**Hand-over after the visit: floating surface plug with a splash collar**

The customer supplies tackle shops around lakes and slow rivers. Their anglers fish for bass, and some for pike, with a hard lure that floats, is twitched back with pauses, and throws spray and a wake. They want 50,000 a year, in several painted patterns.

What they ask for:

- **Size:** no more than 110 mm long and 50 mm wide without hooks, so that it lies in their tackle trays.
- **Weight:** 15 to 22 g ready to fish, to suit their rods.
- **Floating:** upright, back dry, with at least a fifth of its buoyancy in reserve. With a 0.3 g snap on the nose it should rest between level and 15 degrees tail down.
- **Strength:** lines run up to 9 kg. The line and hook attachments must each hold 130 N, whichever way the fish pulls.
- **Casting:** it may strike the water nose first at 9 m/s without bending anything.
- **Hooks:** one under the belly and one at the tail, with a gape of at least 10 mm. Each swings through at least 60 degrees and must not catch the collar or the other hook. Anglers replace blunt hooks without opening the body.
- **Line:** tied directly, or on a snap of 1 mm wire.
- **Water:** fresh water, and often put away wet. The body must stay dry inside even if a fitting works loose.

The maker is a medium-sized tackle firm. It has plastics moulding, woodturning, presswork, wire forming, machining, joining, polishing, plating and spray painting. Hooks, fasteners, wire goods, castings and weights can come from trade suppliers.

---

**What the water and the fish ask for**

A 9 kg line breaks at about 90 N, and the brief wants 130 N at each attachment. I size the anchors for 147 N, or 15 kg. For the cast I take 10 m/s instead of 9. The water's pressure is then 0.5 × 1000 × 10² = 50 kPa, which every square millimetre of collar will feel.

Weight and buoyancy pull against each other. A cigar-shaped body 86 mm long and 25 mm across encloses about 25 cm³, and with its metalwork the plug displaces about 26.6 g of water. To keep a fifth in reserve it must weigh less than 21.3 g, so that limit binds before the 22 g does.

Solid ABS would weigh about 26 g before any metal goes on. Solid wood floats, but a spread of 0.4 to 0.6 g/cm³ between blanks moves the weight by 5 g, and every fitting opens a path into the grain. I choose a hollow ABS body with 1.5 mm walls, injection moulded, which comes out alike 50,000 times.

**Where to put the seam**

An upright seam down the middle makes two similar halves, but both line-and-tail anchors and every screw on back and belly would lie in it, and a thread-forming screw wedges a seam open. A level seam on the axis still catches the two end anchors. A wire harness through the body would carry the pull well, but it has to be laid in the seam, so each exit interrupts the weld.

I raise the seam to one plane 2.6 mm above the axis. The end anchors sit in tubes of 1.8 mm radius, so they lie whole in the belly shell with 0.8 mm to spare. The belly shell carries all the pull from fish to line, and the back shell is a lid. A tongue on the lid drops into a step in the belly shell, with 0.1 mm of play a side and 0.25 mm at each end. A ridge 0.4 mm high starts an ultrasonic weld.

**Anchoring the line and the tail hook**

Both ends get a bought screw eye of 1.6 mm hard-drawn stainless wire. Its 2.6 mm bore takes a knot or the 1 mm snap. The eye needs a deep boss, and there the mould objects: a core drawn upward cannot leave a hollow under a tube. Filling the space below would leave a slab 3.6 mm thick beside a 1.5 mm wall, and cooling time grows with thickness squared, here nearly six times.

So the eye bosses are small mouldings of their own, 9.3 mm long. They are solvent-cemented between a seat inside each tip and a 0.9 mm web. The pull draws a boss onto its seat: 147 N over the ring between 3.6 and 1.6 mm diameter, 8.2 mm², is 18 MPa. The nose thread has 3.6 mm of full engagement, and π × 1.6 × 3.6 × 20 MPa gives about 360 N before it strips. The tail has 5.5 mm.

A drawn brass cup, nickel plated, covers the plastic under the nose eye. The tail eye's ring beds in a dish instead, so that the hook has less to lodge behind.

**A collar that lifts the head**

The collar is a flat oval, 43 by 35.5 mm, around the neck. I lean its top forward by 17 degrees, so its lower half faces forward and down. Each 10 N of drag then brings about 3 N of lift, and water is thrown down and outward. A collar that spins would lose that lean, so mine is fixed. Moulded with the body, a leaning disc would hook over the mould's steel and be cut by the seam.

I make it of quarter-hard 304 stainless strip in a progressive die. Its face, seen from ahead, is about 810 mm², so 50 kPa gives 40 N. At 0.5 mm thick I estimate that it starts to yield near 68 N. Strength goes with thickness squared, so 0.3 mm would yield near 24 N, below the 33 N that 9 m/s brings. At 1 mm the collar gains 3.5 g and the plug passes 22 g.

The opening matches the widening head, which takes the drag. Two tabs bent aft, one on the back and one on the throat, take a 1.7 × 6 mm screw each.

**Hooks that come off, but not by themselves**

Trebles on split rings are the usual answer. Two rings lengthen the reach of hooks that are already long for this body. I buy double hooks instead, with unbrazed shanks. One point is passed through a closed eye and the shanks spring over it, so a blunt hook comes off the same way and needs no ring.

The belly hook hangs on a pressed saddle of 1 mm stainless. Its strap is 2.4 mm wide, which the hook's 3.2 mm eye can encircle. The front half of the saddle is a half dome, meant to stop the hook before it reaches the collar. Two 2 × 8 mm screws hold it. At 147 N I estimate 200 MPa in the strap, with local peaks near 390 MPa where the hook and the screw head bed in.

All screw holes end blind in bosses, with at least 1.1 mm of plastic round the pilots and 1.2 mm below them. A loose screw therefore opens no path to the chamber, provided that at the eyes the cement round the boss seals too.

**Trim**

The hook, saddle and screws under the belly act as a keel. The collar weighs 3.5 g and sits forward, so I put a 9 mm steel ball, 3.0 g, low in the tail at 68 mm from the nose. About the widest section, the ball gives 3.0 × 32 = 96 g·mm against the collar's 67. Ribs in both shells hold it.

**Building it**

Cement in the eye bosses, lay in the ball, set the back shell between guides on the welding nest, which centre it end to end, and weld. Sand the seam, test for leaks, then paint, before any bright metal is fitted. Next come the collar and its screws, the nose cup and nose eye, the saddle and its screws, the tail eye, and last the hooks.

**Check against the brief**

- Length without hooks: met, 97 mm over both eyes.
- Width: met, 43 mm.
- Weight: met, 19.7 g.
- Reserve: met by calculation, 26 percent.
- Upright, back dry: to be tested. The weight under the axis should right the plug. At rest I estimate that the water stands about 4 mm above the axis amidships, so the back is dry except for about its last 10 mm, where the thin tail dips under. I take that as allowed, since the brief lets the plug rest tail down.
- Spray and wake: to be tested on the retrieve.
- Rest position: to be tested. I estimate 4 degrees tail down bare and 2.3 with the snap.
- 130 N in any direction: **missed**. In line, the end anchors hold: the ring, bent open at its side, sees 130 N × 2.1 mm / 0.40 mm³ = about 680 MPa, which its tight curve and the direct pull raise to about 1,015 of 1,300. Square to a screw eye the wire bears it at the ring's centre (130 N × 3.2 mm / 0.40 mm³ = about 1,040 of 1,300 MPa), but would bend if the pull sat at the ring's far side, 5.3 mm out. I also estimate that the ABS at the hole's mouth dents from 65 N. A hooked plug usually swings into line, but the brief doesn't count on that. Before release both eyes need thicker wire, against a pull at the far side, and a metal bearing at the mouth, against dents, with tips and bosses enlarged to hold them. That the thread's root and the ABS then bear 130 N from the side must still be tested. The saddle's temper isn't set yet: annealed 304 yields from about 205 MPa, so it needs quarter-hard strip like the collar's, if that takes the dome. It is then to be tested, for its local peaks, for a pull from the side and for a pull aft that one screw may take alone.
- 9 m/s: to be tested, 33 N against an estimated 68 N.
- Gape: met by the present hooks, 11.7 mm at the barb; to be checked on the shorter ones.
- Swing: to be tested. I expect the belly hook to go from 70 degrees aft to 25 forward, and the tail hook to swing freely.
- Catching: to be tested against the collar; **missed** between the hooks. Their pivots are 53 mm apart and each reaches about 33 mm, so swung toward each other they can link. Shorter hooks would cost shank length, but are needed before release: the two must together reach less than 53 mm, with the play in their eyes counted in. Whether such doubles keep a 10 mm gape and still spring over the strap and the thicker tail eye has to be tested, and the lighter tail trimmed again.
- Hook change: to be tested by hand.
- Snap: met, 2.6 mm bore.
- Dry inside: to be tested on every welded body.
- Put away wet: to be tested. The stainless fittings should last; the plated steel hooks will rust first, and can be replaced.

Other weak spots: a 1 g wire leader, which pike anglers may use, would tip the nose about 1.6 degrees down, and a heavier ball would eat into the reserve. The tail hook may still lodge askew now and then. The thick tips may sink slightly round the bores, and are sanded with the seam. The weld relies on the nest's guides, because a short lid pushed aft puts its ridge past the corners of the nose seat. The model doesn't have the changes to eyes and hooks yet: it still has the thinner eyes without metal bearings, the smaller tips and bosses and the longer hooks.

design.py (build123d, millimetres) builds the pieces and their assembly, and ends with product, the parts list, where each made piece names the folder of its shop programs. Its other words: bodies: what moves as one, the first standing still; joins: how the copies of a body hold; joints: a tree, each at 0 in the pose drawn; order: each copy with the way it comes from, and how far; show: about six seconds of the product at work; slack: loose by nature, but captive; in_place: wound, tied or threaded where it sits; yearly: how many are made in a year; spec: the ratings, loads, sizes and flows of such a product.

FILE: design.py
import math
from collections import namedtuple

from build123d import *


# Body. X runs from nose to tail, Z toward the back.
LENGTH, BODY_D = 86, 25
NOSE_D, NOSE_L, NOSE_R = 4, 1.3, 0.8  # spigot under the cup
PROFILE = [(NOSE_L, 2.4), (7, 6.3), (15, 9.8), (25, 11.8), (36, BODY_D / 2), (51, 11.4), (66, 8.9), (LENGTH, 3)]  # x, radius
TAIL_R = 1
WALL, FLOOR, DRAFT, PAINT = 1.5, 1.8, 1, 0.06
BELLY_FLAT = 11.6  # from the axis to the flat under the hanger and the throat tab
BACK_FLAT, BACK_SLOPE = 10.6, 12  # the flat under the back tab, at its screw; the back shell is drawn from its mould square to this
RIB_T, RIB_H, RIB_DRAFT, ROOT_R = 0.9, 3, 0.5, 0.3  # bosses and pilots have the ribs' draft
BOSS_FLOOR = 1.2

# Seam: one plane above the axis, which runs out at nose and tail, so that every screw's boss lies whole in one shell
SEAM_Z, SEAM_CORNER = 2.6, 2.2
SEAM_ENDS, RIM_ENDS = (2.4, 84.6), (3, 83.7)  # of the step joint, and of the belly's open rim: the weld has a wider land on the tips
LIP, STEP_H, STEP_PLAY, LEAD_IN = 0.6, 0.8, 0.1, 0.15  # step joint; its play takes up the melt
END_PLAY = 0.15  # more play toward each end, for shells that shrink unequally
RIDGE_AT, RIDGE_W, RIDGE_TOP, RIDGE_H = 1.15, 0.5, 0.06, 0.4  # energy director on the tongue

# Ballast: a steel ball low in the tail, which trims the plug against the collar's weight
BALL_D, BALL_X, BALL_Z, BALL_PLAY = 9, 68, -1.9, 0.15

# Pan-head screws for plastics
Screw = namedtuple("Screw", "d length head_d head_h")
TAB_SCREW = Screw(1.7, 6, 3.2, 1.4)
FOOT_SCREW = Screw(2, 8, 3.8, 1.7)
PILOT, PILOT_SPARE, SCREW_TIP, BOSS = 0.8, 0.6, 0.8, 2.1  # PILOT, SCREW_TIP and BOSS in thread diameters

# Screw eyes
EYE_WIRE, EYE_BORE, EYE_NECK_R, EYE_WRAP = 1.6, 2.6, 1.4, 320
EYE_SHANK, EYE_PLAIN, EYE_TIP, EYE_PITCH = 10, 2, 2, 0.7  # the wire is plain where it leaves the body
NOSE_EYE_SINK, TAIL_EYE_SINK, TAIL_DISH = 0.3, 1.2, 4.3

# Eye bosses: no core could leave the room under them, so they are moulded apart, and cemented between a seat in the tip and a thin web
EYE_BOSS_D, EYE_BOSS_CHAMFER, EYE_WEB_AT = 3.6, 0.8, 8.6
NOSE_SEAT_X, TAIL_SEAT_X, SEAT_PLAY = 4.3, 82.3, 0.05
EYE_BOSS_L = EYE_SHANK - (LENGTH - TAIL_EYE_SINK - TAIL_SEAT_X) + PILOT_SPARE + BOSS_FLOOR

# Collar: a flat oval that leans forward at the top; its opening is the head's section, and seats all round
COLLAR_T = 0.5
COLLAR_X, COLLAR_LEAN = 16.4, 17
COLLAR_W, COLLAR_H, COLLAR_DROP = 43, 35.5, 0.5
OPENING_W, OPENING_H, OPENING_DROP = 20.8, 21.6, 1
TAB_ROOT_W = 7  # two tabs, on back and throat
TAB_W, TAB_HOLE, TAB_BEND_R = 4.4, 2, 0.5
TAB_SLOT = 0.8  # lets the collar be pushed home on the painted head before it is screwed down
BACK_SCREW_X = 19
THROAT_SCREW_X = 24.5
RELIEF_W = 0.8  # slots beside the tabs

# Nose cup
CUP_BORE, CUP_DEPTH, CUP_R = 4.2, 1.2, 0.8
CUP_T, CUP_HOLE = 0.4, 1.8

# Belly hanger: a half dome that stops the hook's forward swing, and a strap that carries it
HANGER_X, HANGER_T = 37, 1
HANGER_SCREWS, FOOT_W, FOOT_HOLE = 13.5, 5, 2.1
DOME_H, DOME_R, DOME_ROOT_R = 2.8, 2.9, 3
DOME_ANGLE = math.degrees(math.acos(1 - DOME_H / (DOME_R + DOME_ROOT_R)))
HANGER_W, STRAP_W, HANGER_CORNER = 8.4, 2.4, 0.8

# Double hook, size 1/0: the shanks are not brazed, and spring apart to slide onto a closed eye
HOOK_WIRE, HOOK_EYE_R, HOOK_NECK_ANGLE = 1.2, 2.2, 15
SHANK_L, SHANK_Y, HOOK_SPREAD = 20.5, 0.7, 44
HEEL_R, HEEL_ANGLE, BEND_R = 13, 62, 4.5
SPEAR_L, POINT_L, BARB_H, BARB_W = 10, 6, 1.2, 0.5

ROLL, PITCH, NOSE_HEIGHT = -32, 12.3, 22.75
BELLY_HOOK = Location((39, -0.1, -13.8), (-12.4, 14.2, -37.4), Extrinsic.XYZ)
TAIL_HOOK = Location((90.4, -1.1, -1.2), (25.4, -24.4, 105.7), Extrinsic.XYZ)
POSE = Pos(0, 0, NOSE_HEIGHT) * Rot(0, PITCH, 0) * Rot(ROLL, 0, 0)

DOWN = (Align.CENTER, Align.CENTER, Align.MAX)
UP = (Align.CENTER, Align.CENTER, Align.MIN)


def belly_seat(x):
    """A place on the belly's flat: its X points aft, its Z out of the body."""
    return Plane((x, 0, -BELLY_FLAT), (1, 0, 0), (0, 0, -1))


TAB_SEATS = [Plane(Pos(BACK_SCREW_X, 0, BACK_FLAT) * Rot(0, -BACK_SLOPE, 0)), belly_seat(THROAT_SCREW_X)]
HANGER_PLANE = belly_seat(HANGER_X)
FOOT_SEATS = [belly_seat(HANGER_X + way * HANGER_SCREWS / 2) for way in (-1, 1)]
BELLY_SCREWS = [(TAB_SEATS[1].offset(COLLAR_T), TAB_SCREW), *[(foot.offset(HANGER_T), FOOT_SCREW) for foot in FOOT_SEATS]]
BACK_SCREW = (TAB_SEATS[0].offset(COLLAR_T), TAB_SCREW)
NOSE = Plane((0, 0, 0), (0, 0, 1), (-1, 0, 0))
NOSE_EYE = NOSE.offset(CUP_T - NOSE_EYE_SINK)
TAIL_EYE = Plane((LENGTH - TAIL_EYE_SINK, 0, 0), (0, 0, 1), (1, 0, 0))
BOSS_SEATS = [Plane((x, 0, 0), eye.x_dir, eye.z_dir) for x, eye in ((NOSE_SEAT_X, NOSE_EYE), (TAIL_SEAT_X, TAIL_EYE))]
COLLAR_PLANE = Plane(Pos(COLLAR_X, 0, 0) * Rot(0, 90 - COLLAR_LEAN, 0))


def body_outline():
    """Half the body's section."""
    with BuildSketch() as outline:
        with BuildLine():
            Spline(*PROFILE)
            FilletPolyline((0, 0), (0, NOSE_D / 2), (NOSE_L, NOSE_D / 2), radius=NOSE_R)
            Line((NOSE_L, NOSE_D / 2), PROFILE[0])
            Polyline(PROFILE[-1], (LENGTH, 0), (0, 0))
        make_face()
        fillet(outline.vertices().group_by(Axis.X)[-1].sort_by(Axis.Y)[-1], TAIL_R)
    return outline.sketch


def inside(curve, inset):
    """The area between the axis and a curve that is moved toward it by inset."""
    with BuildSketch() as area:
        with BuildLine():
            wall = Spline(*[curve @ (k / 24) + (curve % (k / 24)).cross(Vector(0, 0, inset)) for k in range(25)])
            Polyline(wall @ 1, ((wall @ 1).X, 0), ((wall @ 0).X, 0), wall @ 0)
        make_face()
    return area.sketch


def seam_outline(inset, z, ends=SEAM_ENDS, stretch=0):
    """The seam's edge in plan between two ends, stretched toward each, moved inward by inset and laid at height z."""
    skin = Edge.make_spline(PROFILE)
    points = [skin @ (k / 72) for k in range(1, 72)]
    middle, half = sum(ends) / 2, (ends[1] - ends[0]) / 2
    with BuildSketch() as seam:
        add(inside(Edge.make_spline([(p.X + stretch * (p.X - middle) / half, math.sqrt(p.Y**2 - SEAM_Z**2)) for p in points]), inset))
        mirror(about=Plane.XZ)
        with Locations((middle, 0)):
            Rectangle(2 * (half + stretch - inset), BODY_D, mode=Mode.INTERSECT)
        fillet(seam.vertices(), SEAM_CORNER - inset)
    return Pos(0, 0, z) * seam.face()


def solid_body():
    with BuildPart() as body:
        revolve(Plane.XZ * body_outline(), Axis.X)
        for flat in TAB_SEATS:
            split(bisect_by=flat, keep=Keep.BOTTOM)
    return body.part


def rib(x, z, length, width):
    """Its top lies at z, and it runs down into the wall."""
    with BuildPart() as web:
        with BuildSketch(Plane.XY.offset(z)):
            with Locations((x, 0)):
                Rectangle(length, width)
        extrude(amount=-BODY_D / 2, taper=-RIB_DRAFT)
    return web.part


def chamber(rim, pull, ends=SEAM_ENDS, stretch=0):
    """The air in a shell whose rim lies at that height: it follows the skin, and runs out straight to the seam, against pull."""
    with BuildPart() as air:
        revolve(inside(Edge.make_spline(PROFILE), WALL), Axis.X, math.copysign(180, pull.Z))
        Box(2 * LENGTH, BODY_D, BODY_D, align=DOWN if pull.Z > 0 else UP)
        split(bisect_by=HANGER_PLANE.offset(-FLOOR), keep=Keep.BOTTOM)
        far = Pos(pull * BODY_D) * seam_outline(WALL + BODY_D * math.tan(math.radians(DRAFT)), rim, ends, stretch)
        loft([seam_outline(WALL, rim, ends, stretch), far], ruled=True, mode=Mode.INTERSECT)
    return air.part


def screw_boss(head, screw):
    """The boss for a screw whose head bears at head."""
    with BuildPart() as boss:
        with BuildSketch(head.offset(-screw.length - PILOT_SPARE - BOSS_FLOOR)):
            Circle(BOSS * screw.d / 2)
        extrude(amount=screw.length + BOSS_FLOOR, taper=-RIB_DRAFT)
    return boss.part


def pilot(plane, d, depth):
    """A cored hole for a thread of diameter d, which has its size halfway down."""
    lean = depth / 2 * math.tan(math.radians(RIB_DRAFT))
    with BuildPart() as hole:
        with Locations(plane):
            Cone(PILOT * d / 2 - lean, PILOT * d / 2 + lean, depth, align=DOWN)
    return hole.part


def screw_pilot(head, screw):
    return pilot(head, screw.d, screw.length + PILOT_SPARE)


def eye_bore(eye, seat, mouth_d, mouth_z):
    """The core pin for a screw eye: a mouth of 90 degrees, and a plain bore through the tip, so that the eye draws its boss onto the seat."""
    depth = (seat.origin - eye.origin).length
    with BuildPart() as pin:
        with BuildSketch(Plane(eye.origin, eye.x_dir, -eye.y_dir)):
            Polygon((0, -depth), (EYE_WIRE / 2, -depth), (EYE_WIRE / 2, mouth_z - (mouth_d - EYE_WIRE) / 2), (mouth_d / 2, mouth_z),
                    (mouth_d / 2, BODY_D), (0, BODY_D), align=None)
        revolve(axis=Axis.X)
    return pin.part


def eye_bores():
    return [eye_bore(NOSE_EYE, BOSS_SEATS[0], CUP_HOLE, NOSE_EYE_SINK - CUP_T), eye_bore(TAIL_EYE, BOSS_SEATS[1], TAIL_DISH, TAIL_EYE_SINK)]


def boss_form(play=0, rise=0):
    """An eye boss's outside or, with play and open toward +X, its bed. The chamfer wedges it against its seat."""
    with BuildPart() as form:
        with BuildSketch():
            with Locations((rise / 2, 0)):
                SlotCenterToCenter(rise, EYE_BOSS_D + 2 * play)
        extrude(amount=-EYE_BOSS_L, taper=-RIB_DRAFT)
        chamfer(form.edges().group_by(Axis.Z)[0], EYE_BOSS_CHAMFER + play)
    return form.part


def make_eye_boss():
    """The mouth lies on XY, the closed end toward -Z."""
    with BuildPart() as boss:
        add(boss_form())
        add(pilot(Plane.XY, EYE_WIRE, EYE_BOSS_L - BOSS_FLOOR), mode=Mode.SUBTRACT)
    return boss.part


def belly_bosses():
    """Round bosses on thin webs for the screws."""
    top, rear = FLOOR + RIB_H - BELLY_FLAT, FOOT_SEATS[1].origin.X
    with BuildPart() as bosses:
        add([screw_boss(*screw) for screw in BELLY_SCREWS])
        add([rib(foot.origin.X, top, RIB_T, BODY_D) for foot in FOOT_SEATS])
        add(rib((THROAT_SCREW_X + rear) / 2, top, rear - THROAT_SCREW_X, RIB_T))
    return bosses.part


def ball_cradle():
    with BuildPart() as cradle:
        add([rib(BALL_X, BALL_Z, RIB_T, BODY_D), rib(BALL_X, BALL_Z, BALL_D + 2 * RIB_H, RIB_T)])
        with Locations((BALL_X, 0, BALL_Z)):
            Sphere(BALL_D / 2 + BALL_PLAY, mode=Mode.SUBTRACT)
    return cradle.part


def make_belly_shell():
    with BuildPart() as air:
        add(chamber(SEAM_Z, HANGER_PLANE.z_dir, RIM_ENDS, -END_PLAY))
        add(belly_bosses(), mode=Mode.SUBTRACT)
        fillet(air.edges(Select.NEW).filter_by_position(Axis.Z, -BODY_D, -SEAM_Z), ROOT_R)
        add(ball_cradle(), mode=Mode.SUBTRACT)
        add([rib(seat.offset(-EYE_WEB_AT).origin.X, 0, RIB_T, BODY_D) for seat in BOSS_SEATS], mode=Mode.SUBTRACT)
    with BuildPart() as shell:
        add(solid_body())
        split(bisect_by=Plane.XY.offset(SEAM_Z), keep=Keep.BOTTOM)
        add(air.part, mode=Mode.SUBTRACT)
        extrude(seam_outline(LIP, SEAM_Z, stretch=END_PLAY), STEP_H, dir=(0, 0, -1), mode=Mode.SUBTRACT)
        add([seat.location * boss_form(SEAT_PLAY, SEAM_Z) for seat in BOSS_SEATS], mode=Mode.SUBTRACT)
        add([screw_pilot(*screw) for screw in BELLY_SCREWS] + eye_bores(), mode=Mode.SUBTRACT)
    return shell.part


def make_back_shell():
    tongue = SEAM_Z - STEP_H + STEP_PLAY
    keeper = Pos(BALL_X, 0, BALL_Z) * Rot(0, 180 - BACK_SLOPE, 0) * rib(0, -BALL_D / 2 - BALL_PLAY, RIB_T, BODY_D)  # holds the ballast down
    with BuildPart() as air:
        add(chamber(tongue, TAB_SEATS[0].z_dir))
        add([screw_boss(*BACK_SCREW), keeper], mode=Mode.SUBTRACT)
        fillet(air.edges(Select.NEW).filter_by_position(Axis.Z, 2 * SEAM_Z, BODY_D), ROOT_R)
    with BuildPart() as shell:
        add(solid_body())
        split(bisect_by=Plane.XY.offset(SEAM_Z), keep=Keep.TOP)
        loft([seam_outline(LIP + STEP_PLAY, SEAM_Z), seam_outline(LIP + STEP_PLAY + LEAD_IN, tongue)], ruled=True)
        add([air.part, screw_pilot(*BACK_SCREW)], mode=Mode.SUBTRACT)
        with BuildPart():  # the ridge stands as moulded; the weld melts it into the step's play
            for way, mode in ((-1, Mode.ADD), (1, Mode.SUBTRACT)):
                loft([seam_outline(RIDGE_AT + way * RIDGE_W / 2, tongue), seam_outline(RIDGE_AT + way * RIDGE_TOP / 2, tongue - RIDGE_H)], ruled=True, mode=mode)
    return shell.part


def collar_tabs():
    """For each tab, in the collar's frame: the way it points before bending, where its bend starts, the angle, and the straight from bend to screw."""
    tabs = []
    for way, flat in zip((1, -1), TAB_SEATS):
        local = Plane(COLLAR_PLANE.location.inverse() * flat.location)
        angle = local.x_dir.get_angle(Vector(way, 0, 0))
        to_front = local.origin.Z / local.x_dir.Z
        setback = (TAB_BEND_R + COLLAR_T) * math.tan(math.radians(angle / 2))
        tabs.append((way, local.origin.X - to_front * local.x_dir.X - way * setback, angle, to_front - setback))
    return tabs


def collar_ring():
    with BuildSketch() as ring:
        with Locations((COLLAR_DROP, 0)):
            Ellipse(COLLAR_H / 2, COLLAR_W / 2)
        with Locations((OPENING_DROP, 0)):
            Ellipse(OPENING_H / 2, OPENING_W / 2, mode=Mode.SUBTRACT)
        for _, root, _, _ in collar_tabs():
            with Locations((root / 2, 0)):
                Rectangle(abs(root), TAB_ROOT_W + 2 * RELIEF_W, mode=Mode.SUBTRACT)
            with Locations([(root, side * (TAB_ROOT_W + RELIEF_W) / 2) for side in (-1, 1)]):
                Circle(RELIEF_W / 2, mode=Mode.SUBTRACT)
    return ring.sketch


def tab_outline(reach):
    """A tab that tapers from the origin along X to its screw at reach."""
    with BuildSketch() as tab:
        with Locations((reach / 2, 0)):
            Trapezoid(TAB_ROOT_W, abs(reach), math.degrees(math.atan2(2 * abs(reach), TAB_ROOT_W - TAB_W)), rotation=-math.copysign(90, reach))
        with Locations((reach, 0)):
            SlotCenterToCenter(TAB_SLOT, TAB_W)
            SlotCenterToCenter(TAB_SLOT, TAB_HOLE, mode=Mode.SUBTRACT)
    return tab.sketch


def make_collar():
    """The front face lies on XY, +X toward the belly; the tabs are bent aft, to +Z."""
    with BuildPart() as collar:
        extrude(collar_ring(), COLLAR_T, dir=(0, 0, 1))
        for way, root, angle, straight in collar_tabs():
            bend = Axis((root, 0, COLLAR_T + TAB_BEND_R), (0, -way, 0))
            with BuildSketch(Plane.YZ.offset(root)):
                Rectangle(TAB_ROOT_W, COLLAR_T, align=(Align.CENTER, Align.MIN))
            revolve(axis=bend, revolution_arc=angle)
            with BuildSketch(Plane(Pos(bend.position) * Rot(0, -way * angle, 0) * Pos(0, 0, -COLLAR_T - TAB_BEND_R))):
                add(tab_outline(way * straight))
            extrude(amount=COLLAR_T)
    return collar.part


def dome(lift, reach):
    """All that lies under the hanger's inner face (lift 0) or outer face (lift HANGER_T), out to reach."""
    with BuildPart() as form:
        with BuildSketch(Plane.XZ):
            with BuildLine():
                crown = JernArc((0, DOME_H + lift), (1, 0), DOME_R + lift, -DOME_ANGLE)
                root = JernArc(crown @ 1, crown % 1, DOME_ROOT_R - lift, DOME_ANGLE)
                Polyline(root @ 1, (reach, lift), (reach, -DOME_H), (0, -DOME_H), crown @ 0)
            make_face()
        revolve()
    return form.part


def hanger_outline():
    with BuildSketch() as plan:
        Circle(HANGER_W / 2)
        with Locations((-HANGER_SCREWS / 4, 0)):
            SlotCenterToCenter(HANGER_SCREWS / 2, FOOT_W)
        split(bisect_by=Plane.YZ, keep=Keep.BOTTOM)
        Rectangle(HANGER_SCREWS, STRAP_W)
        with Locations((HANGER_SCREWS / 2, 0)):
            Circle(FOOT_W / 2)
        fillet(plan.vertices().filter_by(lambda v: abs(v.X) < HANGER_W / 2), HANGER_CORNER)
    return plan.sketch


def make_hanger():
    """The feet lie on XY, the half dome toward -X."""
    with BuildPart() as hanger:
        extrude(hanger_outline(), 2 * DOME_H)
        add(dome(HANGER_T, HANGER_SCREWS), mode=Mode.INTERSECT)
        add(dome(0, HANGER_SCREWS), mode=Mode.SUBTRACT)
        with GridLocations(HANGER_SCREWS, 0, 2, 1):
            Hole(FOOT_HOLE / 2)
    return hanger.part


def cup_form(lift, depth=CUP_DEPTH):
    """The cup's inside (lift 0) or outside (lift CUP_T), as a solid."""
    with BuildPart() as form:
        with Locations((0, 0, lift)):
            Cylinder(CUP_BORE / 2 + lift, depth + lift, align=DOWN)
        fillet(form.edges().sort_by(Axis.Z)[-1], CUP_R + lift)
    return form.part


def make_nose_cup():
    """The floor's inside lies on XY, the mouth toward -Z."""
    with BuildPart() as cup:
        add(cup_form(CUP_T))
        add(cup_form(0), mode=Mode.SUBTRACT)
        Hole(CUP_HOLE / 2)
    return cup.part


def make_screw_eye():
    """The eye stands on XY, the threaded shank points to -Z."""
    ring = (EYE_BORE + EYE_WIRE) / 2
    kink = math.degrees(math.acos(EYE_NECK_R / (ring + EYE_NECK_R)))
    with BuildPart() as eye:
        with BuildLine(Plane.XZ):
            Line((0, EYE_TIP - EYE_SHANK), (0, 0))
            neck = JernArc((0, 0), (0, 1), EYE_NECK_R, kink)
            JernArc(neck @ 1, neck % 1, ring, -EYE_WRAP)
        with BuildSketch(Plane.XY.offset(EYE_TIP - EYE_SHANK)):
            Circle(EYE_WIRE / 2)
        sweep()
        with Locations((0, 0, EYE_TIP - EYE_SHANK)):
            Cone(EYE_WIRE / 10, EYE_WIRE / 2, EYE_TIP, align=DOWN)
    return eye.part


def tapping_screw(d, length, head_d, head_h):
    """Pan head with a cross recess."""
    with BuildPart() as screw:
        Cylinder(head_d / 2, head_h, align=UP)
        fillet(screw.edges().sort_by(Axis.Z)[-1], head_h / 2)
        with Locations((0, 0, head_h)):
            for turn in (0, 90):
                Box(d, d / 4, head_h, rotation=(0, 0, turn), mode=Mode.SUBTRACT)
        Cylinder(d / 2, length - SCREW_TIP * d, align=DOWN)
        with Locations((0, 0, SCREW_TIP * d - length)):
            Cone(d / 10, d / 2, SCREW_TIP * d, align=DOWN)
    return screw.part


def make_screw():
    return tapping_screw(*TAB_SCREW)


def make_hanger_screw():
    return tapping_screw(*FOOT_SCREW)


def make_ballast():
    with BuildPart() as ball:
        Sphere(BALL_D / 2)
    return ball.part


def make_hook():
    """One folded wire: the eye lies on XY about the origin, the shanks run along X, the bends spread about +Z."""
    lean = math.cos(math.radians(HOOK_NECK_ANGLE))
    neck_r = (HOOK_EYE_R * lean - SHANK_Y) / (1 - lean)
    limb = Plane(Pos(SHANK_L, SHANK_Y, 0) * Rot(90 - HOOK_SPREAD, 0, 0))
    with BuildPart() as hook:
        with BuildLine():
            eye = CenterArc((0, 0), HOOK_EYE_R, 180, -90 - HOOK_NECK_ANGLE)
            neck = JernArc(eye @ 1, eye % 1, neck_r, HOOK_NECK_ANGLE)
            Line(neck @ 1, limb.origin)
        with BuildSketch(Plane(eye @ 0, z_dir=eye % 0)):
            Circle(HOOK_WIRE / 2)
        sweep()
        with BuildLine(mode=Mode.PRIVATE) as bend:
            heel = JernArc((0, 0), (1, 0), HEEL_R, HEEL_ANGLE)
            turn = JernArc(heel @ 1, heel % 1, BEND_R, 180 - HEEL_ANGLE)
            spear = PolarLine(turn @ 1, SPEAR_L - POINT_L, 180)
        with BuildSketch(Plane(limb.origin, z_dir=limb.x_dir)):
            Circle(HOOK_WIRE / 2)
        sweep(path=limb * bend.wire())
        point = limb.location * Pos(spear @ 1)
        with Locations(point * Rot(0, -90, 0)):
            Cone(HOOK_WIRE / 2, HOOK_WIRE / 30, POINT_L, align=UP)
        with BuildSketch(Plane(point)):
            Polygon((-0.6 * POINT_L, 0), (BARB_H / 2, -BARB_H), (-BARB_H, 0), align=None)
        extrude(amount=BARB_W / 2, both=True)
        mirror(about=Plane.XZ)
    return hook.part

if __name__ == "__main__":
    screw, hanger_screw, screw_eye, eye_boss, hook = make_screw(), make_hanger_screw(), make_screw_eye(), make_eye_boss(), make_hook()
    assembly = Compound(children=[
        POSE * make_belly_shell(),  # Belly shell-1
        POSE * make_back_shell(),  # Back shell-1
        *[POSE * seat.location * eye_boss for seat in BOSS_SEATS],  # Eye boss
        POSE * COLLAR_PLANE.location * make_collar(),  # Collar-1
        POSE * HANGER_PLANE.location * make_hanger(),  # Hanger-1
        *[POSE * flat.offset(COLLAR_T).location * screw for flat in TAB_SEATS],  # Screw
        *[POSE * flat.offset(HANGER_T).location * hanger_screw for flat in FOOT_SEATS],  # Hanger screw
        POSE * Pos(BALL_X, 0, BALL_Z) * make_ballast(),  # Ballast-1
        POSE * NOSE.location * make_nose_cup(),  # Nose cup-1
        *[POSE * eye.location * screw_eye for eye in (NOSE_EYE, TAIL_EYE)],  # Screw eye
        POSE * BELLY_HOOK * hook,  # Double hook-1
        POSE * TAIL_HOOK * hook,  # Double hook-2
    ])


def at(place, *point):
    return list((POSE * place * Pos(*point)).position)

def along(place, *way):
    return list(Vector(at(place, *way)) - Vector(at(place, 0, 0, 0)))


BODY = Location()
BELLY_PIVOT, TAIL_PIVOT = (0.6, 0.2, 0), (1.3, -1.1, 0.3)  # in the hooks' eyes, which also slide on strap and ring
PULL, SPLASH = 147, 40  # newtons that each anchor holds, and on the collar as it strikes the water at 10 m/s
ON_STRAP = HANGER_PLANE.location * Pos(0, 0, DOME_H - DOME_R) * Rot(0, 45, 0)  # where a hook that pulls aft and down bears
SWING = [(0, 0, 0, 0), (-30, -6, -6, -16), (-60, -13, 4, -32), (0, -6, 5, -48)]
product = {
    "name": "Surface plug with splash collar",
    "yearly": 50000,
    "pieces": {
        "Belly shell": {"folder": "belly_shell", "material": "ABS", "finish": "#e8402a paint"},  # primer, colour and clear coat on both shells
        "Back shell": {"folder": "back_shell", "material": "ABS", "finish": "#e8402a paint"},
        "Eye boss": {"folder": "eye_boss", "material": "ABS", "finish": "white plastic"},
        "Collar": {"folder": "collar", "material": "stainless steel 304", "finish": "stainless steel"},  # quarter-hard strip, yield 515 MPa
        "Hanger": {"folder": "hanger", "material": "stainless steel 304", "finish": "stainless steel"},
        "Nose cup": {"folder": "nose_cup", "material": "brass C260", "finish": "nickel"},
        "Ballast": {"bought": f"BALL {BALL_D}"},
        "Screw": {"bought": f"TAPPING {TAB_SCREW.d}x{TAB_SCREW.length}", "material": "stainless steel 304", "finish": "stainless steel"},
        "Hanger screw": {"bought": f"TAPPING {FOOT_SCREW.d}x{FOOT_SCREW.length}", "material": "stainless steel 304", "finish": "stainless steel"},
        "Screw eye": {"bought": f"screw eye {EYE_WIRE} x {EYE_SHANK}, closed eye {EYE_BORE}, hard-drawn stainless steel", "finish": "stainless steel", "grams": 0.35,
                      "material": "stainless steel 304",  # not annealed, but drawn to a yield of 1300 MPa
                      "threads": [{"male": True, "d": EYE_WIRE, "pitch": -EYE_PITCH, "from": [0, 0, -EYE_SHANK], "to": [0, 0, -EYE_PLAIN]}]},
        "Double hook": {"bought": f"open-shank double fish hook size 1/0, wire {HOOK_WIRE}, hardened steel, nickel plated", "finish": "nickel", "grams": 0.95,
                        "material": "spring steel"},  # high-carbon wire, hardened and tempered
    },
    "bodies": {"plug": ["Belly shell-1"], "belly hook": ["Double hook-1"], "tail hook": ["Double hook-2"]},
    "joins": [["Belly shell-1", "Back shell-1", "weld"],  # ultrasonic
              *[[f"Eye boss-{k}", "Belly shell-1", "glue"] for k in (1, 2)]],  # solvent cement, which seals; the seat takes the pull
    "joints": [
        {"name": "belly", "type": "ball", "on": "plug", "moves": "belly hook", "at": at(BELLY_HOOK, *BELLY_PIVOT), "axis": along(BELLY_HOOK, 0, 0, 1), "slack": True},
        {"name": "tail", "type": "ball", "on": "plug", "moves": "tail hook", "at": at(TAIL_HOOK, *TAIL_PIVOT), "axis": [0, 0, 1], "slack": True},
    ],
    "order": [
        {"put": ["Belly shell-1"]},
        {"put": ["Eye boss-1", "Eye boss-2"], "from": along(BODY, 0, 0, 1), "travel": 12},
        {"put": ["Ballast-1"], "from": along(BODY, 0, 0, 1), "travel": 12},
        {"put": ["Back shell-1"], "from": along(BODY, 0, 0, 1), "travel": 20},
        {"put": ["Collar-1"], "from": along(BODY, -1, 0, 0), "travel": 35},
        *[{"put": [f"Screw-{k}"], "from": along(flat.location, 0, 0, 1), "travel": 12} for k, flat in enumerate(TAB_SEATS, 1)],
        {"put": ["Nose cup-1"], "from": along(BODY, -1, 0, 0), "travel": 5},
        {"put": ["Screw eye-1"], "from": along(BODY, -1, 0, 0), "travel": 15},
        {"put": ["Hanger-1"], "from": along(BODY, 0, 0, -1), "travel": 10},
        {"put": ["Hanger screw-1", "Hanger screw-2"], "from": along(BODY, 0, 0, -1), "travel": 12},
        {"put": ["Screw eye-2"], "from": along(BODY, 1, 0, 0), "travel": 15},
        {"put": ["Double hook-1"], "in_place": "opened"},  # one point goes under the strap, and the shanks spring apart over it
        {"put": ["Double hook-2"], "in_place": "opened"},  # likewise through the tail eye, which stays closed
    ],
    "show": [{"move": {"belly.turn": belly, "tail.tilt": tilt, "tail.lean": lean, "tail.turn": turn}, "seconds": 1}
             for belly, tilt, lean, turn in SWING[1:] + SWING[-2::-1]],
    "spec": {"grams": 19.7, "loads": [
        {"on": "Screw eye-1", "newtons": PULL, "way": along(BODY, -1, 0, 0)},
        {"on": "Screw eye-2", "newtons": PULL, "way": along(BODY, 1, 0, 0)},
        {"on": "Hanger-1", "newtons": PULL, "way": along(ON_STRAP, 0, 0, 1), "at": at(ON_STRAP, 0, 0, DOME_R)},
        {"on": "Collar-1", "newtons": SPLASH, "way": along(BODY, 1, 0, 0)},  # spread over its whole face
    ]},
}
